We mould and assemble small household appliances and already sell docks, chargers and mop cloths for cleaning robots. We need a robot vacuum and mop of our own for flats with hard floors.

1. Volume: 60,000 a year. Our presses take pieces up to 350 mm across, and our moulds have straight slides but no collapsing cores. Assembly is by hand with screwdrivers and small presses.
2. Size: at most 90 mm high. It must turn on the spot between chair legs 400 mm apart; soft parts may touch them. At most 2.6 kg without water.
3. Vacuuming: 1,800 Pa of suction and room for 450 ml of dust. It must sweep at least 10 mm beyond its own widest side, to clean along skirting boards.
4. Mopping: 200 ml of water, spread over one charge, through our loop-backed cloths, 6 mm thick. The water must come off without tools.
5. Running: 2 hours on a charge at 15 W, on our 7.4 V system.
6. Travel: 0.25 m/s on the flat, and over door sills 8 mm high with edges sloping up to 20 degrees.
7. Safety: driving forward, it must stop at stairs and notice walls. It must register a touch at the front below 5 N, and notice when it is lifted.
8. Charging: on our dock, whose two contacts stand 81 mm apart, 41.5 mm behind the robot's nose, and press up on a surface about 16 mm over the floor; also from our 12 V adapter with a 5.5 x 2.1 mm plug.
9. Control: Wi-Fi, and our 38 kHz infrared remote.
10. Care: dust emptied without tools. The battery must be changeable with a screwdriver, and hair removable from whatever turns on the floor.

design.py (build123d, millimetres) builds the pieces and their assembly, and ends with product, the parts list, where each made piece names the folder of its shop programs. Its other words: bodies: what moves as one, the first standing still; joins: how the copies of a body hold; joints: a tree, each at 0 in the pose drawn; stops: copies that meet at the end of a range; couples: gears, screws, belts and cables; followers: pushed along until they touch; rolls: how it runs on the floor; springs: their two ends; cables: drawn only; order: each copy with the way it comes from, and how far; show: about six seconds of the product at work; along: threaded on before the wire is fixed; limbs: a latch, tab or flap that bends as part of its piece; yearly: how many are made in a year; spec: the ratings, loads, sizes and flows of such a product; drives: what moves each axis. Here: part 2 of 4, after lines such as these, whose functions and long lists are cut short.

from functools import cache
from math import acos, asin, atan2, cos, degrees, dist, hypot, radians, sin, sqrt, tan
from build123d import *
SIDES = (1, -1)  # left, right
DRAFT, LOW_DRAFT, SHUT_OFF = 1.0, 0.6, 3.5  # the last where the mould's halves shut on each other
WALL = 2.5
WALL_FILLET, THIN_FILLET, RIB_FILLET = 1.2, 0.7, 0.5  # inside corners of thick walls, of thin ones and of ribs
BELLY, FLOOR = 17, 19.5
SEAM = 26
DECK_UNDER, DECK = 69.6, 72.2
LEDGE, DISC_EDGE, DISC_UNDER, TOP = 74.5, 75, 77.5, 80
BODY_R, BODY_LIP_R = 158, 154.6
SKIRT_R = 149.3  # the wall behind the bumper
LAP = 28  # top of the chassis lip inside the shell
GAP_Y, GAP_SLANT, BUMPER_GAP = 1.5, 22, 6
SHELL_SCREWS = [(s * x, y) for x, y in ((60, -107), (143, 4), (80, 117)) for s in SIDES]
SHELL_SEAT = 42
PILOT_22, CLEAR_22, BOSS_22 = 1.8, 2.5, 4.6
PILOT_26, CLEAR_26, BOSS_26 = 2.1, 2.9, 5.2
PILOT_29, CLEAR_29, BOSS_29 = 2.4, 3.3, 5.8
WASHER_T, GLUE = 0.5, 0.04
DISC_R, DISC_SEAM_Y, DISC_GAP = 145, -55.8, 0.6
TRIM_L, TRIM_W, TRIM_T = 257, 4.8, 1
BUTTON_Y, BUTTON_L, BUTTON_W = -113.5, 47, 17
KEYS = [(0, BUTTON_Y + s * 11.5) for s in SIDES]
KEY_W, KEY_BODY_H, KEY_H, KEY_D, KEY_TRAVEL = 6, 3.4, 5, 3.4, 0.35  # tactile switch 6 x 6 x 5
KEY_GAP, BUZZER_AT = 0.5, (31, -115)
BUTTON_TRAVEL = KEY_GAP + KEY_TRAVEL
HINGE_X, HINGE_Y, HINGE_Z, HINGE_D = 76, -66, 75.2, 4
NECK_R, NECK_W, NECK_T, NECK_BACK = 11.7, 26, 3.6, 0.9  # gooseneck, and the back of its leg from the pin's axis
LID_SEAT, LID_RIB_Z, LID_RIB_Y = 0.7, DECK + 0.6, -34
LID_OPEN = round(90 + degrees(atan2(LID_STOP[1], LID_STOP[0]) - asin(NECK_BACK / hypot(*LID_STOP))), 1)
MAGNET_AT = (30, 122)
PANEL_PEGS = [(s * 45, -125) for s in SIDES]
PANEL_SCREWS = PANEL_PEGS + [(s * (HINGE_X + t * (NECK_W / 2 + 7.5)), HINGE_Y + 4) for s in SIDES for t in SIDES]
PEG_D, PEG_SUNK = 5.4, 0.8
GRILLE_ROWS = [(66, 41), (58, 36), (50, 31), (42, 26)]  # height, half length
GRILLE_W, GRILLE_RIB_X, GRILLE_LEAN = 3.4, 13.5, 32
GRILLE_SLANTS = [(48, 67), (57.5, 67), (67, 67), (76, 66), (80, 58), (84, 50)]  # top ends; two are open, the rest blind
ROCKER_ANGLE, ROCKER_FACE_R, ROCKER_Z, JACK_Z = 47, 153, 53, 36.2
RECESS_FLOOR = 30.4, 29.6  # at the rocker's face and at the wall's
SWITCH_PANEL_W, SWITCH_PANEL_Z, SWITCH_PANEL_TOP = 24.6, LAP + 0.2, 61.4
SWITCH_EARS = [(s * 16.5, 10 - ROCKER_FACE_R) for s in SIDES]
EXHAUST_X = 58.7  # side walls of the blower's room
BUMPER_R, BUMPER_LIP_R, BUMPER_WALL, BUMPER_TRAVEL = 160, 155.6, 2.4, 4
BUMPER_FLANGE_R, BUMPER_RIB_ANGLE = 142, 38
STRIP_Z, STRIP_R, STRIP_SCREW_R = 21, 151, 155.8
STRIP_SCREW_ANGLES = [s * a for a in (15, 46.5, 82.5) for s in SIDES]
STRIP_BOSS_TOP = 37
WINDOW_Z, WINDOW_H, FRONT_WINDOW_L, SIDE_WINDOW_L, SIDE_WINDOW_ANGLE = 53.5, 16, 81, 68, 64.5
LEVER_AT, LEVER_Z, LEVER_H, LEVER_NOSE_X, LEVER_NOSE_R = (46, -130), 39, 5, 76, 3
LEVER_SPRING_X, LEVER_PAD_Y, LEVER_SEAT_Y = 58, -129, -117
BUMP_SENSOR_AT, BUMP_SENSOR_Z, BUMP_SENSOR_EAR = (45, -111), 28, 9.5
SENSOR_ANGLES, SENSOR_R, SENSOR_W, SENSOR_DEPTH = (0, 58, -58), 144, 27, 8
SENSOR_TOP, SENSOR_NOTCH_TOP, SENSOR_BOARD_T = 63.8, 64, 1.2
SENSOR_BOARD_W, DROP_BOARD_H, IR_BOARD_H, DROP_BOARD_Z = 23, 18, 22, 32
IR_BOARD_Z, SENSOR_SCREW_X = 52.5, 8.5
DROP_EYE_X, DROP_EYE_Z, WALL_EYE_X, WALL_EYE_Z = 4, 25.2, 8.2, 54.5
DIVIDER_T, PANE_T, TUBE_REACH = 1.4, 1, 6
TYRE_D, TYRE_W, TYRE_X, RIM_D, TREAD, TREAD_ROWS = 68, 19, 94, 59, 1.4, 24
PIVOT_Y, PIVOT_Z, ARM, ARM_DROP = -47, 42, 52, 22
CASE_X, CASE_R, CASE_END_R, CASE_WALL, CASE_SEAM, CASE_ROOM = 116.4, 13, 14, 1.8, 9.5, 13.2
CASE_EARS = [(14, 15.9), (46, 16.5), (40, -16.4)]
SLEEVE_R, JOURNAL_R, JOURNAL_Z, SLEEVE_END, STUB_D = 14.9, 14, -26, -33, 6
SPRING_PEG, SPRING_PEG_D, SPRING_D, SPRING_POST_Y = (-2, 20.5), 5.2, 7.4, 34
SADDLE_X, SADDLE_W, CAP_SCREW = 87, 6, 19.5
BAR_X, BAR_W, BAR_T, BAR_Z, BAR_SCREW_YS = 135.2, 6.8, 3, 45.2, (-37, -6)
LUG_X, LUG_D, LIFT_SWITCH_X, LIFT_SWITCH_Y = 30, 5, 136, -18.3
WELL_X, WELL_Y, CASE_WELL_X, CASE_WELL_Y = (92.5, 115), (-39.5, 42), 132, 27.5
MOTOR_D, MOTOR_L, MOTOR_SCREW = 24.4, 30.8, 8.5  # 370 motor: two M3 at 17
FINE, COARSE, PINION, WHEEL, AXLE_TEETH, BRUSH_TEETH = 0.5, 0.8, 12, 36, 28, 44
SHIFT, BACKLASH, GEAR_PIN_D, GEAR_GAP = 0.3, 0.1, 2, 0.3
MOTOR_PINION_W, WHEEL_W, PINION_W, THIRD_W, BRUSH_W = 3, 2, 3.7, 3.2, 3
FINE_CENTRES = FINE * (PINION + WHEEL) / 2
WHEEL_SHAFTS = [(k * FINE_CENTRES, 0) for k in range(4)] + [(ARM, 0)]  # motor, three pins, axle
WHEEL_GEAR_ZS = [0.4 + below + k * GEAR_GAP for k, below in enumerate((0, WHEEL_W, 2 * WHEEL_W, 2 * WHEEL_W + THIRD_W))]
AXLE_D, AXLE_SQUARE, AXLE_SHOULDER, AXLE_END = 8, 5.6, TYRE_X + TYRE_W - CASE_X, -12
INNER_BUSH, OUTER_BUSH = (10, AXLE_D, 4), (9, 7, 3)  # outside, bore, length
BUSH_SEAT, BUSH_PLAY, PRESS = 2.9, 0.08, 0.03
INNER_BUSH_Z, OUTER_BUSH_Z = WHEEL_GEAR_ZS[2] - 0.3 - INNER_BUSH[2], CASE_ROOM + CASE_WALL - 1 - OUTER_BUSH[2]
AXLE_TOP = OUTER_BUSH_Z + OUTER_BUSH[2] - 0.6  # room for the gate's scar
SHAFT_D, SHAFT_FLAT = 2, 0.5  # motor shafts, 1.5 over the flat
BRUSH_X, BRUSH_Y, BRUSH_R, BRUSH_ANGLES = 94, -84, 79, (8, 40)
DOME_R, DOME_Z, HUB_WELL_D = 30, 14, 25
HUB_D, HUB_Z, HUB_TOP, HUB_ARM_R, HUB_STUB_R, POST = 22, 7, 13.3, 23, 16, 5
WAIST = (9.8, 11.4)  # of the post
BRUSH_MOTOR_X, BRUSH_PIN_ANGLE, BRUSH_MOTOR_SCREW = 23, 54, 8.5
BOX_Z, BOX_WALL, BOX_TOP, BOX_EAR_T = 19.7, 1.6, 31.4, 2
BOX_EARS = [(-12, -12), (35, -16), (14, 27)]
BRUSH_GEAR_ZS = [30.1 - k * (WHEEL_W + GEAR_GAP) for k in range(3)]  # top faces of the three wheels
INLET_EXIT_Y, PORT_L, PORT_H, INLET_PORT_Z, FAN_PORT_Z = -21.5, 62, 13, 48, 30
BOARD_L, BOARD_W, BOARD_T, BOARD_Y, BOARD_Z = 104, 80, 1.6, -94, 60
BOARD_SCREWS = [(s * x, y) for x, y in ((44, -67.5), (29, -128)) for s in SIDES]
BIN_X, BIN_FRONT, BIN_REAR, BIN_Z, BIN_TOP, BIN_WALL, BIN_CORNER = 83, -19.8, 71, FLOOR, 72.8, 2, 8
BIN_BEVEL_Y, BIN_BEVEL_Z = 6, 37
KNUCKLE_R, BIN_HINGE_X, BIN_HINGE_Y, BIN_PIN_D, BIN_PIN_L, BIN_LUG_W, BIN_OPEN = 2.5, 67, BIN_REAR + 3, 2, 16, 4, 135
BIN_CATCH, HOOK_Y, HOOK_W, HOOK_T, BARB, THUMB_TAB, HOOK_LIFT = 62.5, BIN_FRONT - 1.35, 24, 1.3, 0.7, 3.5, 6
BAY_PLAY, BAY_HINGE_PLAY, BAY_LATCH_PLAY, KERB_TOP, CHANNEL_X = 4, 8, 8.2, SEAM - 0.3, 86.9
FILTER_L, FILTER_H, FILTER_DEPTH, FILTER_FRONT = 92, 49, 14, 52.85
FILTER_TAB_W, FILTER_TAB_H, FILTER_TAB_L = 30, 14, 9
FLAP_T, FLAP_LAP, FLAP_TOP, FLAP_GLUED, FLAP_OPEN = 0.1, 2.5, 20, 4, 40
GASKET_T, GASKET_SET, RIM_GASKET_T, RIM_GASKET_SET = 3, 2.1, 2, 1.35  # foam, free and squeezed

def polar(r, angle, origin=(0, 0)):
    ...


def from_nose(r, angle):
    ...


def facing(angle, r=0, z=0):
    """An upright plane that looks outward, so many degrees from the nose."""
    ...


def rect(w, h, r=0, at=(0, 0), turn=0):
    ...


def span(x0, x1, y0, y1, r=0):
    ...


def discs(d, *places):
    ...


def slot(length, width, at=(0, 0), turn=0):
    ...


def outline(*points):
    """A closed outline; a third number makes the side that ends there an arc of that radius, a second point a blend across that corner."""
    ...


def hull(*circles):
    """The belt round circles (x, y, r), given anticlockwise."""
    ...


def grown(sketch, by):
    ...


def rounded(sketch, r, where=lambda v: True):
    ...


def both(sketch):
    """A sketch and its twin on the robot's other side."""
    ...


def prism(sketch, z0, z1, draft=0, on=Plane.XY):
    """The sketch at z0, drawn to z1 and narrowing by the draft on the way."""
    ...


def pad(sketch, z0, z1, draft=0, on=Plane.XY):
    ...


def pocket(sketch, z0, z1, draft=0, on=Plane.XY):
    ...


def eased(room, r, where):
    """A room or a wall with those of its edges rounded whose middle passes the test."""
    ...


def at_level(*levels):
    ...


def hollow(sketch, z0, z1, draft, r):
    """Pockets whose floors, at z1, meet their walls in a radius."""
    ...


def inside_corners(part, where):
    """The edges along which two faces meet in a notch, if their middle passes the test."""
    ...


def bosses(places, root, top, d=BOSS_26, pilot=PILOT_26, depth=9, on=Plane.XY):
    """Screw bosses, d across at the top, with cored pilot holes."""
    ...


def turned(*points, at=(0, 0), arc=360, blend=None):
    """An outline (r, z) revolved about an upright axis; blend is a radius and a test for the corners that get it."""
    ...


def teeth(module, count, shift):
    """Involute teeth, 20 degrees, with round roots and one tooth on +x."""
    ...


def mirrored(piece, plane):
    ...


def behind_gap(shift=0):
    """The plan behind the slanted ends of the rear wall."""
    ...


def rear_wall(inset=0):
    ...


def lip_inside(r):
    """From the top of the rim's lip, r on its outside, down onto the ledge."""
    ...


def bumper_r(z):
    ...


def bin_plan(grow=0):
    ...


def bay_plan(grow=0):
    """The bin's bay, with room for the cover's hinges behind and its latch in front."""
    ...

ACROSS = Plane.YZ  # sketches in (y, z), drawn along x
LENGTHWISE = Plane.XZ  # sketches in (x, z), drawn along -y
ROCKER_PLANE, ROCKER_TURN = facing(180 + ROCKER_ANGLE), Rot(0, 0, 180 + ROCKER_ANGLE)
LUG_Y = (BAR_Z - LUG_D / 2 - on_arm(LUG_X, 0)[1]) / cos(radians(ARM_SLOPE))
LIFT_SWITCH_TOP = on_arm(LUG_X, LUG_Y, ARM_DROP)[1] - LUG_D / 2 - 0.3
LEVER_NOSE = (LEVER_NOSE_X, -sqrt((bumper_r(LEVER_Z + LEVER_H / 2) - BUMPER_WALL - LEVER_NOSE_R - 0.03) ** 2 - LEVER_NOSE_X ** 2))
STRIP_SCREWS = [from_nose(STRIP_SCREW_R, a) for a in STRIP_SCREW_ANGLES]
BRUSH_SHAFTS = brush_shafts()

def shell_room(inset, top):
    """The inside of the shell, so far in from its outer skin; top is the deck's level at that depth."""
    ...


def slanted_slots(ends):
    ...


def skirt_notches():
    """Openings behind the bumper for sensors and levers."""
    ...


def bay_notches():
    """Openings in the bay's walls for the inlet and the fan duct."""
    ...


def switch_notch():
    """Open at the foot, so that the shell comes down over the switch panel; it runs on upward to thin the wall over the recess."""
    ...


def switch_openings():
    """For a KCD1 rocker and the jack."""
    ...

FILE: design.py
def switch_wall(ahead=0):
    """The panel's wall, with so much of the room in front of it."""
    half, face = SWITCH_PANEL_W / 2, -ROCKER_FACE_R
    side = outline((face - ahead, SWITCH_PANEL_Z), (face + 2.2, SWITCH_PANEL_Z), (face + 1.85, SWITCH_PANEL_TOP), (face - ahead, SWITCH_PANEL_TOP))
    return prism(side, -half, half, on=ACROSS) & prism(span(-half, half, face - ahead - 5, 0), SWITCH_PANEL_Z, SWITCH_PANEL_TOP, LOW_DRAFT)


@cache
def make_switch_panel():
    """Stands on the chassis, so that rocker and jack are wired before the shell goes on."""
    half, face, foot = SWITCH_PANEL_W / 2, -ROCKER_FACE_R, SWITCH_PANEL_Z + 2
    with BuildPart() as p:
        add(switch_wall())
        pocket(switch_openings(), -face, -face - 3, on=LENGTHWISE)
        # foot and gussets
        pad(span(-half, half, face + 1, SWITCH_EARS[0][1]) + hull(*[(*at, 3.2) for at in SWITCH_EARS]), SWITCH_PANEL_Z, foot, LOW_DRAFT)
        gusset = outline((face, foot), (face + 13, foot), (face + 2.5, SWITCH_PANEL_TOP - 1), (face, SWITCH_PANEL_TOP - 1))
        add(prism(both(span(half - 1.9, half, face + 1, face + 14)), SWITCH_PANEL_Z, SWITCH_PANEL_TOP, LOW_DRAFT) & prism(gusset, -half, half, on=ACROSS))
        pocket(discs(CLEAR_26, *SWITCH_EARS), SWITCH_PANEL_Z, foot)
    return p.part

@cache
def make_upper_shell():
    with BuildPart() as p:
        # deck, skirt, rear wall with its ledge and lip
        pad(discs(2 * SKIRT_R), SEAM, DECK, LOW_DRAFT)
        add(turned((0, SEAM), (BODY_R, SEAM), (BODY_R - 1, DECK_UNDER), (BODY_LIP_R, TOP, -24), *lip_inside(BODY_LIP_R), (DISC_R - 5, LEDGE),
                   (DISC_R - 5.2, DECK), (0, DECK), blend=(WALL_FILLET, lambda v: 0 < v.X < DISC_R and v.Y < DECK + 1)) & prism(behind_gap(), SEAM, TOP, LOW_DRAFT))
        add(shell_room(WALL, DECK_UNDER), mode=Mode.SUBTRACT)
        add(skirt_notches(), mode=Mode.SUBTRACT)
        # exhaust grille in its sunk field
        rows = Sketch() + [slot(2 * half + GRILLE_W, GRILLE_W, (0, z)) for z, half in GRILLE_ROWS]
        pocket(rows - both(rect(2.4, 60, 0, (GRILLE_RIB_X, 55))) + slanted_slots(GRILLE_SLANTS[:2]), -130, -BODY_R - 1, on=LENGTHWISE)
        add(prism(slanted_slots(GRILLE_SLANTS[2:]), -110, -BODY_R, on=LENGTHWISE) - rear_wall(0.9), mode=Mode.SUBTRACT)
        field = rounded(outline((-89, 37), (89, 37), (89, 48), (78, 69.6), (-78, 69.6), (-89, 48)), 4)
        add(prism(field, -110, -BODY_R - 1, on=LENGTHWISE) - rear_wall(0.3), mode=Mode.SUBTRACT)
        # recess for rocker and jack
        backing = outline((-23, 4.3 - BODY_R), (-15.5, 2 - ROCKER_FACE_R), (15.5, 2 - ROCKER_FACE_R), (32, 1.6 - ROCKER_FACE_R), (32, -BODY_R), (-23, -BODY_R))
        backing = backing.moved(ROCKER_TURN)
        add(prism(backing, LAP + 0.5, LEDGE - 1, -LOW_DRAFT) & turned((0, SEAM), (BODY_R - 1.2, SEAM), (BODY_R - 2.4, LEDGE), (0, LEDGE)))
        loft([ROCKER_PLANE.offset(ROCKER_FACE_R) * span(-14, 14, RECESS_FLOOR[0], 62, 1.5), ROCKER_PLANE.offset(BODY_R) * span(-26, 52, RECESS_FLOOR[1], 63, 3)], ruled=True, mode=Mode.SUBTRACT)
        add(switch_notch(), mode=Mode.SUBTRACT)
        # bin bay; walls that shut the blower into a room whose only way out is the grille, clear of the chassis lip
        pad(bay_plan(2.4), DECK_UNDER, SEAM, LOW_DRAFT)
        walls = prism(both(span(EXHAUST_X - 1.1, EXHAUST_X + 1.1, BIN_REAR + BAY_HINGE_PLAY + 1, BODY_R)), DECK_UNDER + 2.5, SEAM, LOW_DRAFT) & turned(
            (0, SEAM), (BODY_R - 4.4, SEAM), (BODY_R - 4.3, LAP + 0.4), (BODY_R - 1.5, LAP + 0.4), (BODY_R - 2.7, DECK + 1), (0, DECK + 1))
        add(walls)
        fillet(inside_corners(p.part, lambda at: hypot(at.X, at.Y) < DISC_R - 10 and SEAM < at.Z < DECK_UNDER + 0.01), WALL_FILLET)
        pocket(bay_plan(), DECK, SEAM, LOW_DRAFT)
        add(bay_notches(), mode=Mode.SUBTRACT)
        # hoods over the motor sleeves, which keep what the tyres throw off the boards
        hood = span(WELL_X[0] - 1.7, 126, PIVOT_Y - 6.6, PIVOT_Y - 5) + span(WELL_X[0] - 1.7, WELL_X[0] - 0.1, PIVOT_Y - 6.6, PIVOT_Y + 21)
        pad(both(rounded(hood, THIN_FILLET)), DECK_UNDER, PIVOT_Z + SLEEVE_R + 0.5, LOW_DRAFT)
        fillet(inside_corners(p.part, lambda at: at_level(DECK_UNDER)(at) and WELL_X[0] - 2 < abs(at.X) < 127 and PIVOT_Y - 7 < at.Y < PIVOT_Y + 22), THIN_FILLET)
        # bosses, hinge saddles and openings in the deck
        bosses(SHELL_SCREWS, DECK_UNDER + 2.5, SHELL_SEAT, BOSS_29, PILOT_29)
        pad(both(rect(NECK_W + 7, HINGE_D + 4, 0, (HINGE_X, HINGE_Y))), DECK, HINGE_Z)
        for s in SIDES:
            pocket(discs(HINGE_D + 0.4, (HINGE_Y, HINGE_Z)), s * (HINGE_X - NECK_W), s * (HINGE_X + NECK_W), on=ACROSS)
        pocket(both(span(HINGE_X - NECK_W / 2 - 0.4, HINGE_X + NECK_W / 2 + 0.4, HINGE_Y - 5, HINGE_Y + NECK_R + NECK_T + 1.3)), DECK_UNDER, HINGE_Z)
        pocket(discs(4, *KEYS, BUZZER_AT) + discs(3, (0, BUTTON_Y)), DECK_UNDER, DECK)
        pad(discs(PEG_D + 3.6, *PANEL_SCREWS), DECK_UNDER, DECK_UNDER - PEG_SUNK)
        pocket(discs(PEG_D + 0.25, *PANEL_SCREWS), DECK - PEG_SUNK, DECK)
        pocket(discs(CLEAR_26, *PANEL_SCREWS), DECK_UNDER - PEG_SUNK, DECK)
        pad(discs(BOSS_26, MAGNET_AT), DECK_UNDER + 1, DECK - 8, LOW_DRAFT)
        pocket(discs(PILOT_26, MAGNET_AT), DECK, DECK - 8, LOW_DRAFT)
    return p.part


def disc_skin(plan):
    """Lid and front panel are cut from one disc with a skirt."""
    disc = turned((0, TOP), (DISC_R - 0.9, TOP), (DISC_R - 0.1, TOP - 0.8, 0.8), (DISC_R, DISC_EDGE), (DISC_R - 1.9, DISC_EDGE), (DISC_R - 2, DISC_UNDER), (0, DISC_UNDER))
    return disc & prism(plan, DISC_EDGE, TOP)


def trim_plan(grow=0):
    x, y = TRIM_L / 2 + grow, DISC_SEAM_Y + DISC_GAP
    return outline((-x, y - grow), (x, y - grow), (x, y + 0.8 + grow), (x - 16, y + TRIM_W + grow, -60), (16 - x, y + TRIM_W + grow), (-x, y + 0.8 + grow, -60))


def finger_lift(inset):
    """A cylinder lying under the lid's tail, whose top lifts the edge."""
    lean, r = Plane((0, DISC_R, TOP + 2 - 30), x_dir=(1, 0, 0), z_dir=(0, -cos(radians(11)), -sin(radians(11)))), 30 * cos(radians(11)) - inset
    return prism(discs(2 * r), -8, 12, 0, lean)


def neck_flanks(side):
    """What lies between the flanks of a gooseneck, which tapers downward."""
    return prism(rect(NECK_W, 60, 0, (side * HINGE_X, HINGE_Y)), DISC_UNDER, HINGE_Z - NECK_R - NECK_T - 1, SHUT_OFF)


@cache
def make_lid():
    edge, outer = HINGE_Y + NECK_R, NECK_R + NECK_T
    with BuildPart() as p:
        add(disc_skin(span(-150, 150, edge, 150)))
        add(finger_lift(0) & prism(discs(2 * DISC_R - 0.4), DISC_UNDER + 1, TOP + 3, DRAFT))
        add(finger_lift(2) & prism(discs(2 * DISC_R - 4.1), DISC_UNDER - 1, TOP + 3, DRAFT), mode=Mode.SUBTRACT)
        pocket(trim_plan(0.1), TOP - TRIM_T, TOP)
        # goosenecks with their pins
        half, back, front = HINGE_D / 2, HINGE_Y + NECK_BACK, HINGE_Y + NECK_BACK - NECK_T
        neck = outline((front, HINGE_Z), (front - 0.15, HINGE_Z - outer), (HINGE_Y, HINGE_Z - outer), (HINGE_Y + outer, HINGE_Z, -outer), (HINGE_Y + outer + 0.1, DISC_UNDER),
                       (edge, DISC_UNDER), (edge, HINGE_Z), (back, HINGE_Z - sqrt(NECK_R ** 2 - NECK_BACK ** 2), NECK_R), (back - 0.1, HINGE_Z))
        for s in SIDES:
            pad(discs(HINGE_D, (HINGE_Y, HINGE_Z)), s * (HINGE_X - NECK_W / 2 - 3.4), s * (HINGE_X + NECK_W / 2 + 3.4), on=ACROSS)
            pocket(span(back - 0.1, HINGE_Y + half, HINGE_Z - half, HINGE_Z + half), s * (HINGE_X - NECK_W / 2), s * (HINGE_X + NECK_W / 2), on=ACROSS)
            add(prism(neck, s * (HINGE_X - NECK_W), s * (HINGE_X + NECK_W), on=ACROSS) & neck_flanks(s))
        # a strip that makes up the wall under the trim, and ribs that carry the goosenecks past it into a frame round the bin
        pad(span(-TRIM_L / 2 + 16, TRIM_L / 2 - 16, edge, edge + TRIM_W + 1), DISC_UNDER, DISC_UNDER - TRIM_T)
        xs = [HINGE_X + k * (NECK_W - 2) / 6 for k in (-3, -1, 1, 3)]
        frame = both(Sketch() + [span(x - 0.75, x + 0.75, edge + 2, BIN_REAR + 14 if x > BIN_X else BIN_FRONT - 3) for x in xs])
        frame += rect(220, 1.5, 0, (0, LID_RIB_Y)) + rect(190, 1.5, 0, (0, BIN_REAR + 14))
        pad(frame, DISC_UNDER, LID_RIB_Z, DRAFT)
        pocket(outline((LID_RIB_Y + 2, LID_RIB_Z), (BIN_FRONT - 2, LID_RIB_Z), (BIN_FRONT - 2, DISC_UNDER - 0.5)), -BIN_X, BIN_X, on=ACROSS)
        # ribs, feet and the magnet's seat
        pad(both(rect(1.4, 90, 0, (115, 15))) + rect(130, 1.4, 0, (0, 108)), DISC_UNDER, DISC_EDGE)
        pad(both(rect(1.2, 8, 0, (40, 125))), DISC_UNDER, DECK, DRAFT)
        pad(discs(8.6, MAGNET_AT) - discs(6.15, MAGNET_AT), DISC_UNDER, DISC_UNDER - 3)
    return p.part


@cache
def make_lid_trim():
    with BuildPart() as p:
        pad(trim_plan(), TOP - TRIM_T, TOP)
    return p.part


@cache
def make_front_panel():
    with BuildPart() as p:
        add(disc_skin(span(-150, 150, -150, DISC_SEAM_Y)))
        pocket(slot(BUTTON_L + 0.6, BUTTON_W + 0.6, (0, BUTTON_Y), 90), DISC_UNDER, TOP)
        # bosses, of which the front two guide the bumper; caps of the hinge saddles; feet
        bosses(PANEL_SCREWS, DISC_UNDER, DECK - PEG_SUNK, PEG_D, depth=6.2)
        for x in (HINGE_X - NECK_W / 2 - 2, HINGE_X + NECK_W / 2 + 2):
            pad(both(rect(1.6, HINGE_D + 4, 0, (x, HINGE_Y))), DISC_UNDER, HINGE_Z)
        for s in SIDES:
            pocket(discs(HINGE_D + 0.4, (HINGE_Y, HINGE_Z)), s * (HINGE_X - NECK_W / 2 - 3), s * (HINGE_X + NECK_W / 2 + 3), on=ACROSS)
            seat = outline((DISC_SEAM_Y, DISC_UNDER), (DISC_SEAM_Y, DISC_UNDER + LID_SEAT), (DISC_SEAM_Y - LID_SEAT / tan(radians(LID_OPEN - 90)), DISC_UNDER))
            pocket(seat, s * (HINGE_X - NECK_W / 2 - 0.6), s * (HINGE_X + NECK_W / 2 + 0.6), on=ACROSS)
        pad(both(rect(1.4, 10, 0, (22, -108)) + rect(1.4, 10, 0, (85, -95))), DISC_UNDER, DECK, DRAFT)
    return p.part


@cache
def make_button():
    foot = DECK + BUTTON_TRAVEL + 0.6
    with BuildPart() as p:
        pad(slot(BUTTON_L, BUTTON_W, turn=90), DISC_UNDER, TOP)
        pad(slot(BUTTON_L + 3.4, BUTTON_W + 3.4, turn=90), DISC_UNDER, DISC_UNDER - 1.4)
        pad(slot(BUTTON_L, BUTTON_W, turn=90), DISC_UNDER, foot, DRAFT)
        pocket(slot(BUTTON_L - 3, BUTTON_W - 3, turn=90), foot, TOP - 1.6, DRAFT)
        pad(discs(3, *[(x, y - BUTTON_Y) for x, y in KEYS]), BOARD_Z + BOARD_T + KEY_H + KEY_GAP, TOP - 1, -LOW_DRAFT)
        pad(discs(3.2), TOP - 1, TOP - 4.4)
    return p.part


# ---------------------------------------------------------------- bumper

def window(length, inset, r0, r1, flare=True):
    """A slot bent round the bumper, from radius r0 to r1; its sides open outward at 45 degrees."""
    face, h = bumper_r(WINDOW_Z), WINDOW_H / 2 - inset
    h0, h1 = (h + r0 - face, h + r1 - face) if flare else (h, h)
    half = degrees((length - WINDOW_H) / 2 / face)
    band = turned((r0 - 1, WINDOW_Z - h0 + flare), (r1, WINDOW_Z - h1), (r1, WINDOW_Z + h1), (r0 - 1, WINDOW_Z + h0 - flare), arc=2 * half).moved(Rot(0, 0, -90 - half))
    ends = [prism(discs(2 * (h0 - flare)), r0 - 1, r1, -45 * flare, facing(s * half, 0, WINDOW_Z)) for s in SIDES]
    return band.fuse(*ends)


def bumper_drum(inset):
    return turned((0, 0), (bumper_r(0) - inset, 0), (bumper_r(2 * WINDOW_Z) - inset, 2 * WINDOW_Z), (0, 2 * WINDOW_Z))


WINDOWS = [(0, FRONT_WINDOW_L), (SIDE_WINDOW_ANGLE, SIDE_WINDOW_L), (-SIDE_WINDOW_ANGLE, SIDE_WINDOW_L)]


def behind_bumper():
    """What lies behind the bumper's ends."""
    return prism(behind_gap(-BUMPER_GAP) + span(-130, 130, -30, 10), SEAM, TOP, -LOW_DRAFT)


def strip_bosses():
    return Sketch() + [slot(BOSS_22 + 1.4, BOSS_22 + 0.2, from_nose(STRIP_SCREW_R + 0.6, a), a + 90) for a in STRIP_SCREW_ANGLES]


@cache
def make_bumper():
    shoulder, under = bumper_r(DECK_UNDER), DECK + 0.3
    with BuildPart() as p:
        add(turned((BUMPER_R - BUMPER_WALL, SEAM), (BUMPER_R, SEAM), (shoulder, DECK_UNDER), (BUMPER_LIP_R, TOP, -20), *lip_inside(BUMPER_LIP_R),
                   (BUMPER_FLANGE_R, LEDGE), (BUMPER_FLANGE_R, under), (bumper_r(under) - BUMPER_WALL, under), blend=(WALL_FILLET, lambda v: DISC_R < v.X and DECK < v.Y < LEDGE - 1)))
        add(behind_bumper(), mode=Mode.SUBTRACT)
        for angle, length in WINDOWS:
            add(window(length, 0, BUMPER_R - 3.2, BUMPER_R + 1).moved(Rot(0, 0, angle)), mode=Mode.SUBTRACT)
        pad(strip_bosses(), STRIP_BOSS_TOP, SEAM, LOW_DRAFT)
        pocket(discs(PILOT_22, *STRIP_SCREWS), SEAM, STRIP_BOSS_TOP - 1.5, LOW_DRAFT)
        # ribs that pass a knock on to the shell's skirt
        ribs = both(rect(1, 12, 0, from_nose(BUMPER_R - BUMPER_WALL - 5.8, BUMPER_RIB_ANGLE), BUMPER_RIB_ANGLE))
        pad(ribs - discs(2 * SKIRT_R + 0.06, (0, -BUMPER_TRAVEL)), SEAM, under, -LOW_DRAFT)
        fillet(inside_corners(p.part, lambda at: dist((abs(at.X), at.Y), from_nose(BUMPER_R - BUMPER_WALL, BUMPER_RIB_ANGLE)) < 5), RIB_FILLET)
        # slotted ears that ride on the front panel's pegs
        for x, y in PANEL_PEGS:
            pad(span(x - 6.5, x + 6.5, y - 14, y + 7, 3), under, LEDGE)
            pocket(slot(PEG_D + 0.12 + BUMPER_TRAVEL, PEG_D + 0.1, (x, y - BUMPER_TRAVEL / 2), 90) + rect(PEG_D + 0.7, BUMPER_TRAVEL + 2, 0, (x, y - BUMPER_TRAVEL / 2)), under, LEDGE)
    return p.part


def pane(length):
    with BuildPart() as p:
        add((window(length, -0.5, BUMPER_R - 6, BUMPER_R, flare=False) & bumper_drum(BUMPER_WALL + GLUE)) - bumper_drum(BUMPER_WALL + 1.2))
        add((window(length, BUMPER_WALL + 0.25, BUMPER_R - 6, BUMPER_R, flare=False) & bumper_drum(BUMPER_WALL - 0.4)) - bumper_drum(BUMPER_WALL + 0.2))
    return p.part


@cache
def make_front_window():
    return pane(FRONT_WINDOW_L)


@cache
def make_side_window():
    return pane(SIDE_WINDOW_L)


@cache
def make_bumper_strip():
    with BuildPart() as p:
        add(turned((STRIP_R, SEAM - 0.5), (STRIP_R, STRIP_Z + 1.8), (STRIP_R + 3, STRIP_Z), (BUMPER_R - 1.2, STRIP_Z), (BUMPER_R - 0.1, STRIP_Z + 1.1, -1.1), (BUMPER_R, SEAM - 0.5),
                   (BUMPER_R - 0.5, SEAM - 0.5), (BUMPER_R - 0.5, SEAM), (STRIP_R + 2.4, SEAM), (STRIP_R + 2.4, SEAM - 0.5)))
        pocket(behind_gap(-BUMPER_GAP), SEAM, STRIP_Z, -DRAFT)
        for angle in SENSOR_ANGLES:
            x, y = from_nose(SENSOR_R + 0.2, angle)
            pocket(rect(SENSOR_W + 5 + 8 * abs(sin(radians(angle))), 12, 3, (x, y - BUMPER_TRAVEL), angle), SEAM, STRIP_Z, -DRAFT)
        groove = (discs(2 * BUMPER_R - 4) - discs(2 * STRIP_R + 6.6)) & span(-170, 170, -170, -28)
        pocket(groove - discs(9, *STRIP_SCREWS) - [rect(SENSOR_W + 20, 30, 0, from_nose(STRIP_R, a), a) for a in SENSOR_ANGLES], SEAM, STRIP_Z + 2.2)
        pocket(discs(CLEAR_22, *STRIP_SCREWS), STRIP_Z, SEAM)
        pocket(discs(4.8, *STRIP_SCREWS), SEAM - 2, STRIP_Z, -DRAFT)
    return p.part


@cache
def make_left_lever():
    tip = LEVER_NOSE[0] - LEVER_AT[0], LEVER_NOSE[1] - LEVER_AT[1]
    flag = BUMP_SENSOR_AT[0] - LEVER_AT[0], BUMP_SENSOR_AT[1] - LEVER_AT[1]
    seat, mid = (LEVER_SPRING_X - LEVER_AT[0], LEVER_PAD_Y - LEVER_AT[1]), LEVER_Z + LEVER_H / 2
    with BuildPart() as p:
        plan = discs(BOSS_26 + 3.8) + hull((0, 0, 1.6), (*tip, 1.3)) + hull((0, 0, 1.4), (flag[0] + 2.7, flag[1], 1.2)) + discs(2 * LEVER_NOSE_R, tip)
        plan += span(seat[0] - 3.2, seat[0] + 3.2, seat[1] - 3, seat[1])
        pad(plan, mid, LEVER_Z + LEVER_H)
        pad(plan, mid, LEVER_Z)
        pocket(discs(BOSS_26 + 0.35) + discs(2.6, tip), LEVER_Z, LEVER_Z + LEVER_H)
        pad(discs(3.4, (seat[0], mid)), -seat[1], -seat[1] - 2.5, on=LENGTHWISE)
        pad(rect(4, 1.4, 0, (flag[0] + 3.1, flag[1])), mid, BUMP_SENSOR_Z + 5, DRAFT)  # breaks the beam after 1.7 mm of the bumper's travel
        top = LEVER_Z + LEVER_H
        lead_in = turned((LEVER_NOSE_R - 1.1, top), (LEVER_NOSE_R + 0.4, top - 1.5), (LEVER_NOSE_R + 0.4, top), arc=120)
        add(lead_in.moved(Pos(*tip) * Rot(0, 0, 240)), mode=Mode.SUBTRACT)
    return p.part


@cache
def make_right_lever():
    return mirrored(make_left_lever(), Plane.YZ)


# ---------------------------------------------------------------- sensors: x along the rim, y up, z outward

SENSOR_FOOT, SENSOR_SEAT = BELLY + 1.2, -1  # the boards' parts face outward from the seat
SENSOR_BACK = SENSOR_SEAT - SENSOR_BOARD_T
SENSOR_SCREWS = [(s * SENSOR_SCREW_X, z) for z in (DROP_BOARD_Z + 2, IR_BOARD_Z - 7) for s in SIDES]
PANE_L, TUNNEL_ROOF, ROOM_X = (SENSOR_W - DIVIDER_T) / 2 - 0.2, DROP_EYE_Z + 2.4, SENSOR_W / 2 - 1.2


def eye_tubes(grow=0):
    return both(rect(3.2 + 2 * grow, 5.6 + 2 * grow, 0.6 + grow, (WALL_EYE_X, WALL_EYE_Z)))


def sensor_rooms():
    """The two tunnels of the drop sensor, and the room of the boards over them."""
    plan = both(span(DIVIDER_T / 2, ROOM_X, SENSOR_FOOT - 1, TUNNEL_ROOF, 1)) + span(-ROOM_X, ROOM_X, TUNNEL_ROOF + 1.2, SENSOR_TOP + 2, 1)
    return [eased(room, RIB_FILLET, at_level(SENSOR_DEPTH / 2 - 1.5)) for room in prism(plan, -SENSOR_DEPTH / 2, SENSOR_DEPTH / 2 - 1.5, SHUT_OFF).solids()]


@cache
def make_sensor_holder():
    """Opaque: each LED and each phototransistor looks through a tunnel of its own, so that no pane can mirror the one into the other."""
    half, face, foot = SENSOR_W / 2, SENSOR_DEPTH / 2, SENSOR_FOOT + PANE_T
    with BuildPart() as p:
        pad(span(-half, half, foot, SENSOR_TOP) + span(-DIVIDER_T / 2, DIVIDER_T / 2, SENSOR_FOOT, foot), -face, face, LOW_DRAFT)
        # tunnels of the drop sensor, which its board closes; room of the boards
        add(sensor_rooms(), mode=Mode.SUBTRACT)
        pocket(span(-ROOM_X, ROOM_X, DROP_BOARD_Z - DROP_BOARD_H / 2 - 0.5, TUNNEL_ROOF + 2.4), -face, SENSOR_SEAT + 0.05, SHUT_OFF)
        bosses(SENSOR_SCREWS, face - 1, SENSOR_SEAT, BOSS_22, PILOT_22, 6)
        # tubes of the wall sensor, window of the receiver
        pad(eye_tubes(1.15), face - 1, SENSOR_SEAT + 0.1, LOW_DRAFT)
        fillet(inside_corners(p.part, at_level(face - 1.5)), THIN_FILLET / 2)
        pad(eye_tubes(1.15), face - 1, TUBE_REACH, LOW_DRAFT)
        pocket(eye_tubes(), SENSOR_SEAT, TUBE_REACH, -LOW_DRAFT)
        pocket(rect(8, 8, 1, (0, WALL_EYE_Z)), face - 1.5, face)
    return p.part


@cache
def make_sensor_pane():
    """Dark PC that passes infrared, one under each tunnel."""
    with BuildPart() as p:
        pad(rect(PANE_L, SENSOR_DEPTH - 0.2, 0.6), 0, PANE_T)
    return p.part


def sensor_board(height, screw_y):
    with BuildPart() as p:
        pad(rect(SENSOR_BOARD_W, height, 1), 0, SENSOR_BOARD_T)
        pocket(discs(2.4, *[(s * SENSOR_SCREW_X, screw_y) for s in SIDES]), 0, SENSOR_BOARD_T)
    return p.part


@cache
def make_drop_board():
    return sensor_board(DROP_BOARD_H, SENSOR_SCREWS[0][1] - DROP_BOARD_Z)


@cache
def make_infrared_board():
    return sensor_board(IR_BOARD_H, SENSOR_SCREWS[2][1] - IR_BOARD_Z)


@cache
def make_main_board():
    with BuildPart() as p:
        pad(rect(BOARD_L, BOARD_W, 3), 0, BOARD_T)
        pocket(discs(3, *[(x, y - BOARD_Y) for x, y in BOARD_SCREWS]), 0, BOARD_T)
    return p.part


# ---------------------------------------------------------------- gears

@cache
def make_motor_pinion():
    with BuildPart() as p:
        extrude(teeth(FINE, PINION, SHIFT), MOTOR_PINION_W)
        pocket(discs(SHAFT_D - 0.04) & span(-2, SHAFT_FLAT, -2, 2), 0, MOTOR_PINION_W)
    return p.part


def compound_gear(face, module, width):
    with BuildPart() as p:
        extrude(teeth(FINE, WHEEL, -SHIFT), face)
        pad(teeth(module, PINION, SHIFT), face, face + width)
        pocket(discs(GEAR_PIN_D + 0.12), 0, face + width)
    return p.part


@cache
def make_fine_gear():
    return compound_gear(WHEEL_W, FINE, PINION_W)


@cache
def make_coarse_gear():
    return compound_gear(THIRD_W, COARSE, CASE_ROOM - GEAR_GAP - WHEEL_GEAR_ZS[2] - THIRD_W)


@cache
def make_axle_gear():
    low, high, web = WHEEL_GEAR_ZS[3], CASE_ROOM - GEAR_GAP, OUTER_BUSH_Z - 0.2
    with BuildPart() as p:
        pad(teeth(COARSE, AXLE_TEETH, -SHIFT), low, high)
        pocket(discs(15.4), high, web)
        pad(discs(AXLE_D + 1), low, WHEEL_GEAR_ZS[2] - 0.1, DRAFT)
        # the journals have no draft: the tread rocks by 0.2 and floats by 0.2, 1.6 from the case
        pad(discs(AXLE_D - BUSH_PLAY), WHEEL_GEAR_ZS[2], INNER_BUSH_Z)
        pad(discs(AXLE_D - BUSH_PLAY), INNER_BUSH_Z, AXLE_SHOULDER, DRAFT)
        pad(discs(OUTER_BUSH[1] - BUSH_PLAY), web, AXLE_TOP)
        pad(rect(AXLE_SQUARE, AXLE_SQUARE, 0.8), AXLE_SHOULDER, AXLE_END, LOW_DRAFT)
        pocket(discs(4.2), AXLE_TOP, AXLE_SHOULDER + 1.5, LOW_DRAFT)
        pocket(discs(PILOT_26), AXLE_END, 0, LOW_DRAFT)
    return p.part


def brush_post(grow=0):
    """The square post, with a waist that the hub's bead clicks into."""
    full, waist, end = POST / 2 + grow, POST / 2 - 0.35 + grow, HUB_Z + 1.6
    side = both(outline((0, end), (waist, end), (full, end + 0.6), (full, WAIST[0]), (waist, WAIST[0] + 0.4), (waist, WAIST[1] - 0.4), (full, WAIST[1]), (full, HUB_TOP), (0, HUB_TOP)))
    return prism(side, -POST, POST, on=ACROSS) & prism(side, -POST, POST, on=LENGTHWISE)


@cache
def make_brush_gear():
    top = BRUSH_GEAR_ZS[2]
    with BuildPart() as p:
        pad(teeth(FINE, BRUSH_TEETH, -SHIFT), top - BRUSH_W, top)
        pad(discs(9), top - BRUSH_W, BOX_Z + BOX_WALL + 0.1)
        pad(discs(7), HUB_TOP, top - BRUSH_W, -LOW_DRAFT)
        add(brush_post() & prism(discs(6.6), HUB_Z, HUB_TOP))
        pad(discs(5), top, BOX_TOP - 1.4, LOW_DRAFT)
        pocket(discs(2.6), BOX_TOP, HUB_TOP + 1.5, LOW_DRAFT)
    return p.part


# ---------------------------------------------------------------- wheel modules

def case_plan(grow=0):
    return hull((0, 0, CASE_R + grow), (ARM, 0, CASE_END_R + grow))


def case_ears():
    return Sketch() + [slot(BOSS_22 + 3, BOSS_22 + 0.6, (x, y * (1 - 1.2 / abs(y))), 90) for x, y in CASE_EARS]


GEAR_PINS = [(*at, z) for at, z in zip(WHEEL_SHAFTS[1:4], (-0.9, -0.9, 0))]
GEAR_TOPS = [WHEEL_GEAR_ZS[0] + WHEEL_W + PINION_W, WHEEL_GEAR_ZS[1] + WHEEL_W + PINION_W, CASE_ROOM - GEAR_GAP]


@cache
def make_left_gear_case():
    with BuildPart() as p:
        pad(case_plan(), -CASE_WALL, CASE_SEAM, LOW_DRAFT)
        pad(case_ears(), -CASE_WALL, CASE_SEAM, LOW_DRAFT)
        pad(discs(2 * SLEEVE_R) + hull((0, 0, 8), (*SPRING_PEG, 3.4)), -CASE_WALL, 0, DRAFT)
        hollow(case_plan(-1.55), CASE_SEAM, 0, LOW_DRAFT, CASE_WALL / 2)
        pocket(discs(5.7, (0, MOTOR_SCREW), (0, -MOTOR_SCREW)), 0, 2, -DRAFT)  # flat seats of the motor's screws
        pocket(discs(PILOT_22, *CASE_EARS), CASE_SEAM, -CASE_WALL, LOW_DRAFT)
        # motor sleeve, which is also the arm's pivot
        pad(discs(2 * SLEEVE_R), -CASE_WALL, JOURNAL_Z, LOW_DRAFT)
        pad(discs(2 * JOURNAL_R), JOURNAL_Z, SLEEVE_END, DRAFT)
        pad(Sketch() + [hull((s * 4, 13, 0.7), (SPRING_PEG[0] + s * 2.4, SPRING_PEG[1], 0.7)) for s in SIDES], -CASE_WALL, -CASE_WALL - 6, LOW_DRAFT)  # ribs behind the spring peg
        add(eased(prism(discs(MOTOR_D + 0.2), -CASE_WALL, SLEEVE_END, -LOW_DRAFT), RIB_FILLET, at_level(-CASE_WALL)), mode=Mode.SUBTRACT)
        pocket(discs(6.6) + discs(3.3, (0, MOTOR_SCREW), (0, -MOTOR_SCREW)), -CASE_WALL, 0)
        # pin seats, axle bearing, spring peg
        for (x, y, z), top in zip(GEAR_PINS, WHEEL_GEAR_ZS):
            pad(discs(4.4, (x, y)), top - 0.15, 0, -DRAFT)
            pocket(discs(GEAR_PIN_D - PRESS, (x, y)), z, top)
        pad(discs(INNER_BUSH[0] + 3.4, (ARM, 0)), INNER_BUSH_Z + BUSH_SEAT, 0, -DRAFT)
        fillet(inside_corners(p.part, lambda at: at_level(0)(at) and at.X > 1.5 * FINE_CENTRES and abs(at.Y) < 8), RIB_FILLET)
        pocket(discs(INNER_BUSH[0] - PRESS, (ARM, 0)), INNER_BUSH_Z, CASE_SEAM)
        pocket(discs(AXLE_D + 0.5, (ARM, 0)), -CASE_WALL, INNER_BUSH_Z, -DRAFT)
        bosses([SPRING_PEG], 0, SPRING_D + 0.2, SPRING_PEG_D)
    return p.part


@cache
def make_right_gear_case():
    return mirrored(make_left_gear_case(), Plane.XZ)

@cache
def make_left_gear_cover():
    top = CASE_ROOM + CASE_WALL
    with BuildPart() as p:
        pad(case_plan(-0.1), CASE_SEAM, top, DRAFT)
        chamfer(p.faces().sort_by(Axis.Z)[-1].edges(), 0.6)
        pad(case_ears(), CASE_SEAM, CASE_SEAM + 2)
        pocket(case_plan(-1.7), CASE_SEAM, CASE_ROOM, DRAFT)
        pad((case_plan(-1.65) - case_plan(-2.75)) & span(-20, ARM - 7, -20, 20), CASE_SEAM - 0.8, CASE_ROOM, -LOW_DRAFT)  # lip that laps into the case
        pocket(discs(CLEAR_22, *CASE_EARS), CASE_SEAM, top)
        for (x, y, z), under in zip(GEAR_PINS, GEAR_TOPS):
            pad(discs(4.4, (x, y)), under + 0.15, CASE_ROOM + 0.5, -LOW_DRAFT)
            pocket(discs(GEAR_PIN_D + 0.1, (x, y)), under, z + 14.1)
        pad(discs(OUTER_BUSH[0] + 3, (ARM, 0)), OUTER_BUSH_Z + 0.1, CASE_ROOM)
        pocket(discs(OUTER_BUSH[0] - PRESS, (ARM, 0)), OUTER_BUSH_Z, OUTER_BUSH_Z + OUTER_BUSH[2])
        # pivot stub and the lug that meets the bar and the lift switch
        for at, d in (((0, 0), STUB_D), ((LUG_X, LUG_Y), LUG_D)):
            pad(discs(d, at), top, top + 5, LOW_DRAFT)
            pocket(discs(d - 3, at), CASE_ROOM, top + 3.5, LOW_DRAFT)
    return p.part


@cache
def make_right_gear_cover():
    return mirrored(make_left_gear_cover(), Plane.XZ)


@cache
def make_pivot_cap():
    with BuildPart() as p:
        pad((discs(2 * JOURNAL_R + 4.8) & span(-20, 20, 0, 20)), -SADDLE_W, SADDLE_W, on=ACROSS)
        pad(rect(SADDLE_W + 2, 2 * CAP_SCREW + 8), 0, 2.2)
        pocket(discs(2 * JOURNAL_R + 0.4), -SADDLE_W, SADDLE_W, on=ACROSS)
        add(prism(slot(2 * CAP_SCREW + SADDLE_W + 0.4, SADDLE_W + 0.4, turn=90), 0, 20, LOW_DRAFT), mode=Mode.INTERSECT)
        pocket(discs(CLEAR_26, (0, CAP_SCREW), (0, -CAP_SCREW)), 0, 3)
    return p.part


@cache
def make_stop_bar():
    with BuildPart() as p:
        pad(span(-BAR_W / 2, BAR_W / 2, PIVOT_Y - 3.5, BAR_SCREW_YS[1] + 3.4, 2), 0, BAR_T)
        pad(span(-1, 1, BAR_SCREW_YS[0] + 3, BAR_SCREW_YS[1] - 3), BAR_T, 7, DRAFT)
        pad(rect(5, 1.8, 0, (0, LIFT_SWITCH_Y - 5.4)), 0, LIFT_SWITCH_TOP - BAR_Z + 0.05, LOW_DRAFT)  # holds the lift switch down
        pocket(discs(CLEAR_26, *[(0, y) for y in BAR_SCREW_YS]), 0, BAR_T)
    return p.part


def rim_keys(grow):
    """Ribs on the rim that keep the tyre from creeping."""
    return Sketch() + [rect(2 + 2 * grow, 2 + 2 * grow, 0, polar(RIM_D / 2 - 0.2, 60 * k + 30), 60 * k + 30) for k in range(6)]


@cache
def make_wheel_hub():
    """Drawn in the gear case's z."""
    inner, outer = TYRE_X - CASE_X, TYRE_X + TYRE_W - CASE_X
    with BuildPart() as p:
        pad(discs(RIM_D), outer, inner, LOW_DRAFT)
        pocket(discs(RIM_D - 4.2), inner, outer - 2, LOW_DRAFT)
        pad(discs(11), AXLE_END - 2, outer - 1, -LOW_DRAFT)
        for k in range(6):
            pad(rect(RIM_D / 2 - 6, 1.2, 0, polar(RIM_D / 4 + 1.6, 60 * k), 60 * k), AXLE_END - 2, outer - 1, -LOW_DRAFT)
        fillet(inside_corners(p.part, lambda at: at.Z < outer - 1), THIN_FILLET)
        pad(discs(RIM_D + 2) - discs(RIM_D - 2), outer, outer - 1.2)  # the tyre seats against this flange
        pad(rim_keys(0), outer - 1, outer - 9, DRAFT)
        pocket(rect(AXLE_SQUARE + 0.1, AXLE_SQUARE + 0.1, 0.6), outer, AXLE_END, LOW_DRAFT)
        pocket(discs(CLEAR_26), AXLE_END - 2, AXLE_END)
    return p.part


@cache
def make_tyre():
    """Drawn about its middle plane: four rows of blocks."""
    r, half = TYRE_D / 2, TYRE_W / 2
    bore, recess = RIM_D / 2 - 0.6, RIM_D / 2 + 0.4  # stretched by 2 % onto the rim and over its flange
    with BuildPart() as p:
        add(turned((bore - TYRE_W * tan(radians(LOW_DRAFT)), -half), (r - 0.8, -half), (r, 0.8 - half), (r, half - 0.8), (r - 0.8, half), (recess, half), (recess, half - 1.2), (bore, half - 1.2)))
        pocket(rim_keys(0.05), half, half - 9.2, DRAFT)
        blocks = [span(-3.1, 3.1, s * 6.3, s * 11) for s in SIDES]
        blocks += [outline((-3.3, s * 0.6), (3.3, s * 0.6), (2.2, s * 4.8), (-2.2, s * 4.8)) for s in SIDES]
        row = prism(Sketch() + blocks, r - TREAD - 0.5, r + 0.5, 8, facing(0))
        grooves = prism(discs(TYRE_D + 0.4) - discs(TYRE_D - 2 * TREAD), -half, half)
        add(grooves.cut(*[row.moved(Rot(0, 0, 360 * k / TREAD_ROWS)) for k in range(TREAD_ROWS)]), mode=Mode.SUBTRACT)
    return p.part


# ---------------------------------------------------------------- side brushes

def box_plan(grow=0):
    motor, first, second, post = BRUSH_SHAFTS
    return hull((*post, 13.6 + grow), (*motor, 13 + grow), (*first, 11.7 + grow), (*second, 11.7 + grow))


def box_ears():
    return Sketch() + [hull((*at, 3.4), (at[0] + (12 - at[0]) * 0.4, at[1] + (5 - at[1]) * 0.4, 5)) for at in BOX_EARS]


BRUSH_PIN_Z = BOX_Z + 0.7
BRUSH_MOTOR_SCREWS = [(BRUSH_MOTOR_X + s * BRUSH_MOTOR_SCREW, 0) for s in SIDES]


@cache
def make_left_brush_box():
    floor = BOX_Z + BOX_WALL
    with BuildPart() as p:
        pad(box_plan(), BOX_TOP, BOX_Z, LOW_DRAFT)
        pad(box_ears(), BOX_TOP, BOX_TOP - BOX_EAR_T)
        pocket(box_plan(-BOX_WALL), BOX_TOP, floor, LOW_DRAFT)
        pad(discs(11.2), BOX_Z, DOME_Z, DRAFT)
        pocket(discs(7.2), DOME_Z, floor, -LOW_DRAFT)
        pocket(discs(CLEAR_26, *BOX_EARS), BOX_Z, BOX_TOP)
        for at, top in zip(BRUSH_SHAFTS[1:3], BRUSH_GEAR_ZS):
            pad(discs(4.4, at), top - WHEEL_W - PINION_W - 0.15, floor, -DRAFT)
            pocket(discs(GEAR_PIN_D - PRESS, at), BRUSH_PIN_Z, top)
    return p.part


@cache
def make_right_brush_box():
    return mirrored(make_left_brush_box(), Plane.YZ)


@cache
def make_left_brush_lid():
    top = BOX_TOP + CASE_WALL
    with BuildPart() as p:
        pad(box_plan() + box_ears(), BOX_TOP, top)
        pad((box_plan(-BOX_WALL - 0.15) - box_plan(-BOX_WALL - 1.15)) & span(-20, BRUSH_MOTOR_X, -20, 4), BOX_TOP, BOX_TOP - 1)
        pocket(discs(CLEAR_26, *BOX_EARS) + discs(6.4, BRUSH_SHAFTS[0]) + discs(2.3, *BRUSH_MOTOR_SCREWS), BOX_TOP, top)
        pad(discs(8.2), BRUSH_GEAR_ZS[2] + 0.2, BOX_TOP, -LOW_DRAFT)
        pocket(discs(5.2), BRUSH_GEAR_ZS[2], BOX_TOP, LOW_DRAFT)
        for at, under in zip(BRUSH_SHAFTS[1:3], BRUSH_GEAR_ZS):
            pad(discs(4.4, at), under + 0.15, BOX_TOP, -LOW_DRAFT)
            pocket(discs(GEAR_PIN_D + 0.1, at), under, BRUSH_PIN_Z + 12.05)
    return p.part


@cache
def make_right_brush_lid():
    return mirrored(make_left_brush_lid(), Plane.YZ)


TUFT_ROOT_R, TUFT_Z, TUFT_W, TUFT_T, TUFT_DROOP = 14, 9.9, 4.6, 2.2, 13


def tuft_path(r):
    """Height of the tuft's middle: straight out of its arm, then easing onto the floor."""
    bend = max(r - HUB_ARM_R, 0)
    return TUFT_Z - (r - TUFT_ROOT_R) * tan(radians(TUFT_DROOP)) + 6.3 * (bend / (BRUSH_R - HUB_ARM_R)) ** 2.2


def tuft_root(grow, r0, r1, width=TUFT_W):
    side = outline((r0, tuft_path(r0) - TUFT_T / 2 - grow), (r1, tuft_path(r1) - TUFT_T / 2 - grow), (r1, tuft_path(r1) + TUFT_T / 2 + grow), (r0, tuft_path(r0) + TUFT_T / 2 + grow))
    return prism(side, -width / 2 - grow, width / 2 + grow, on=LENGTHWISE)


@cache
def make_tuft():
    with BuildPart() as p:
        add(tuft_root(0, TUFT_ROOT_R, HUB_ARM_R + 1))
        strands = []
        for k in range(-3, 4):
            lift = 0.3 * (k % 2) - 0.15
            sections = []
            for f in (0, 0.33, 0.66, 1):
                r, y = HUB_ARM_R + f * (BRUSH_R - HUB_ARM_R), k * (0.64 + 0.75 * f ** 1.3)
                sections.append(rect(0.6 + 0.4 * f, TUFT_T - 0.4 - 0.3 * f, 0, (y, tuft_path(r) + lift * (1 + f))).face().moved(ACROSS.offset(r).location).outer_wire())
            strands.append(Solid.make_loft(sections))
        add(strands)
    return p.part


@cache
def make_brush_hub():
    root, half, neck = HUB_D / 2 - 2, TUFT_W / 2 + 1, HUB_ARM_R - 5
    flare = outline((root, -half - 1.5), (neck, -half, 28), (HUB_ARM_R, -half), (HUB_ARM_R, half), (neck, half), (root, half + 1.5, 28))
    with BuildPart() as p:
        add(turned((0, HUB_Z), (HUB_D / 2 - 2, HUB_Z + 0.5), (HUB_D / 2, HUB_Z + 2.5, -2), (HUB_D / 2 - 0.1, HUB_TOP), (0, HUB_TOP)))
        for k in range(3):
            add((tuft_root(1, root, HUB_ARM_R, HUB_D) & prism(flare, 0, HUB_TOP + 1)).moved(Rot(0, 0, 120 * k)))
            add(tuft_root(0, TUFT_ROOT_R, HUB_ARM_R).moved(Rot(0, 0, 120 * k)), mode=Mode.SUBTRACT)
        add(tuft_root(0, root, HUB_STUB_R, 2.8).moved(Rot(0, 0, 180)))  # the short tuft that keeps hair out of the well, moulded solid
        pocket(discs(HUB_D - 4) - discs(POST + 4.6), HUB_TOP, HUB_Z + 2.4, DRAFT)
        add(brush_post(-0.1), mode=Mode.SUBTRACT)
        pocket(discs(4), HUB_Z - 1, HUB_Z + 0.3)
    return p.part


# ---------------------------------------------------------------- dust bin and filters

def bin_tub(inset, top, blend=BIN_WALL / 2):
    y, z = BIN_BEVEL_Y + 0.3 * inset, BIN_Z + inset
    slope = (BIN_BEVEL_Z - BIN_Z) / (BIN_BEVEL_Y - BIN_FRONT)
    side = outline((y, z), (100, z), (100, top), (y - 40, top), (y - 40, z + 40 * slope))
    return eased(prism(bin_plan(-inset), top, z, LOW_DRAFT) & prism(side, -100, 100, on=ACROSS), blend, lambda at: at.Z < BIN_BEVEL_Z + 3)


BIN_COVER_Z = BIN_TOP + RIM_GASKET_SET  # also the level of its hinge
FILTER_Z = BIN_Z + BIN_WALL + FILTER_H / 2 + 0.2


@cache
def make_bin():
    with BuildPart() as p:
        add(bin_tub(0, BIN_TOP, BIN_WALL))
        add(bin_tub(BIN_WALL, BIN_TOP), mode=Mode.SUBTRACT)
        pocket(outline((BIN_REAR - 2, BIN_Z), (BIN_REAR, BIN_Z), (BIN_REAR, BIN_Z + 2)), -90, 90, on=ACROSS)  # leads in past the duct's gasket
        pocket(rect(PORT_L, PORT_H, 3, (0, INLET_PORT_Z)), -BIN_FRONT + 1, -BIN_FRONT - 4, on=LENGTHWISE)
        pocket(rect(PORT_L, PORT_H, 3, (0, FAN_PORT_Z)), -BIN_REAR - 1, 4 - BIN_REAR, on=LENGTHWISE)
        # channel for the filter frame
        x = FILTER_L / 2 + 0.5
        channel = span(x, x + 1.1, FILTER_FRONT - 2, BIN_REAR - 1.4) + span(x - 2.5, x + 1.1, FILTER_FRONT - 2, FILTER_FRONT - 0.9)
        pad(both(channel), BIN_TOP - 8, BIN_Z + 1, -0.5)
        fillet(inside_corners(p.part, lambda at: abs(abs(at.X) - x) < 4 and FILTER_FRONT - 3 < at.Y < BIN_REAR - 1 and at.Z < BIN_TOP - 9), RIB_FILLET)
        # catch of the cover's latch, forks of its hinges
        pad(span(-HOOK_W / 2 - 1, HOOK_W / 2 + 1, BIN_FRONT + 1, BIN_FRONT - 1.2), BIN_TOP, BIN_CATCH, LOW_DRAFT)
        near, far = BIN_HINGE_Y - KNUCKLE_R, BIN_HINGE_Y + KNUCKLE_R
        lug = outline((BIN_REAR - 1, BIN_TOP), (BIN_REAR - 1, BIN_TOP - 9), (far - 0.1, BIN_TOP - 2.5), (far, BIN_TOP), (far, BIN_COVER_Z), (near, BIN_COVER_Z, -KNUCKLE_R), (near, BIN_TOP))
        cheeks = both(Sketch() + [rect(BIN_LUG_W, 20, 0, (BIN_HINGE_X + s * (BIN_PIN_L - BIN_LUG_W) / 2, BIN_HINGE_Y)) for s in SIDES])
        add([prism(lug, -BIN_X, BIN_X, on=ACROSS) & prism(cheeks, BIN_TOP, z, LOW_DRAFT) for z in (BIN_TOP - 10, TOP)])
        add(bin_pins(BIN_PIN_D - 0.05), mode=Mode.SUBTRACT)
    return p.part


def bin_pins(d):
    """The bores of the cover's two hinges, from the sides."""
    return [prism(discs(d, (BIN_HINGE_Y, BIN_COVER_Z)), s * (BIN_HINGE_X - BIN_PIN_L / 2), s * (BIN_X + 30), on=ACROSS) for s in SIDES]


BARB_Y, BARB_Z, THUMB_Y = HOOK_Y + BARB + 0.25, BIN_CATCH - 0.05, HOOK_Y - HOOK_T - THUMB_TAB


def latch_flanks():
    """What lies between the flanks of the latch, which tapers downward."""
    return prism(rect(HOOK_W, 20, 0, (0, HOOK_Y)), BIN_COVER_Z, BARB_Z - 4, SHUT_OFF)


def thumb_latch():
    """The latch's section: it hangs from the cover, its square barb lies under the catch, and a thumb frees it by its tab with 10 N."""
    back = HOOK_Y - HOOK_T
    section = outline((HOOK_Y, BIN_COVER_Z), (HOOK_Y + 0.11, BARB_Z), (BARB_Y, BARB_Z), (BARB_Y, BARB_Z - 0.5), (HOOK_Y - 0.3, BARB_Z - 3), (THUMB_Y, BARB_Z - 3),
                      (THUMB_Y, BARB_Z - 1.5), (back - 0.12, BARB_Z - 1.4), (back, BIN_COVER_Z - THIN_FILLET), (back - THIN_FILLET, BIN_COVER_Z, back, BIN_COVER_Z))
    return rounded(section, THIN_FILLET, lambda v: abs(v.X - back) < 0.2 and v.Y < BARB_Z)


@cache
def make_bin_cover():
    top = BIN_COVER_Z + BIN_WALL
    root = top + 0.9
    with BuildPart() as p:
        pad(bin_plan(0.3), BIN_COVER_Z, top)
        # lip, deep at the front and the sides so that the one latch presses the whole gasket
        lip = bin_plan(-BIN_WALL - 1.8) - bin_plan(-BIN_WALL - 3.3)
        pad(lip, BIN_COVER_Z, BIN_COVER_Z - 9, LOW_DRAFT)
        pocket(outline((FILTER_FRONT - 10, BIN_COVER_Z - 9), (BIN_REAR, BIN_COVER_Z - 9), (BIN_REAR, BIN_COVER_Z - 2.6), (FILTER_FRONT + 6, BIN_COVER_Z - 2.6)), -BIN_X, BIN_X, on=ACROSS)
        # ribs that hold the filter down and wedge it onto its gasket
        y, z = FILTER_FRONT, FILTER_Z + FILTER_H / 2 + 0.1
        wedge = outline((y - 1.9, BIN_COVER_Z), (y - 1.8, z - 4), (y - 0.8, z - 4), (y - 0.03, z - 1.5), (y, z), (y + 0.9, z), (y + 1, BIN_COVER_Z))
        for s in SIDES:
            pad(wedge, s * (FILTER_TAB_W / 2 + 3), s * (FILTER_L / 2 - 4), on=ACROSS)
        # finger wells
        wells = both(slot(44, 18, (26, 18), 90))
        add([eased(well, 1.5 * BIN_WALL, at_level(top - 12 - BIN_WALL)) for well in prism(grown(wells, BIN_WALL), BIN_COVER_Z, top - 12 - BIN_WALL, 3).solids()])
        fillet(inside_corners(p.part, at_level(BIN_COVER_Z)), THIN_FILLET)
        hollow(wells, top, top - 12, 3, BIN_WALL / 2)
        # latch, under a window for the mould; it hangs on a wide, thickened bridge, so that it bends and doesn't twist its root
        cheeks = span(-HOOK_W / 2 - 5, HOOK_W / 2 + 5, BIN_FRONT + 6, BIN_FRONT - BAY_PLAY + 1)
        pad(rounded(cheeks + span(-HOOK_W / 2 - 1, HOOK_W / 2 + 1, BIN_FRONT, THUMB_Y), 1), BIN_COVER_Z, root)
        add(prism(thumb_latch(), -HOOK_W, HOOK_W, on=ACROSS) & latch_flanks())
        pocket(span(-HOOK_W / 2 - 0.6, HOOK_W / 2 + 0.6, HOOK_Y, BIN_FRONT + 0.35, 0.6), BIN_COVER_Z, root)
        # knuckles on thickened roots, whose heels meet the bin's wall when it is wide open
        half, heel = BIN_PIN_L / 2 - BIN_LUG_W - 0.25, (BIN_HINGE_Y - BIN_REAR) / sin(radians(BIN_OPEN - 90))
        knuckle = discs(2 * KNUCKLE_R, (BIN_HINGE_Y, BIN_COVER_Z)) + span(BIN_REAR, BIN_HINGE_Y + heel, BIN_COVER_Z, root)
        pad(both(span(BIN_HINGE_X - 10, BIN_HINGE_X + 8, BIN_REAR - 18, BIN_REAR + 0.3, 1)), top, root)
        for s in SIDES:
            pad(knuckle, s * BIN_HINGE_X - half, s * BIN_HINGE_X + half, on=ACROSS)
        add(bin_pins(BIN_PIN_D + 0.2), mode=Mode.SUBTRACT)
    return p.part


@cache
def make_bin_gasket():
    with BuildPart() as p:
        pad(bin_plan() - bin_plan(-3.1), 0, RIM_GASKET_T)
    return p.part


@cache
def make_bin_flap():
    """Film, glued along its top edge: 100 Pa swings its lower edge 10 mm off the port."""
    with BuildPart() as p:
        pad(span(-PORT_L / 2 - FLAP_LAP, PORT_L / 2 + FLAP_LAP, -PORT_H / 2 - FLAP_LAP, FLAP_TOP, 2), 0, FLAP_T)
    return p.part
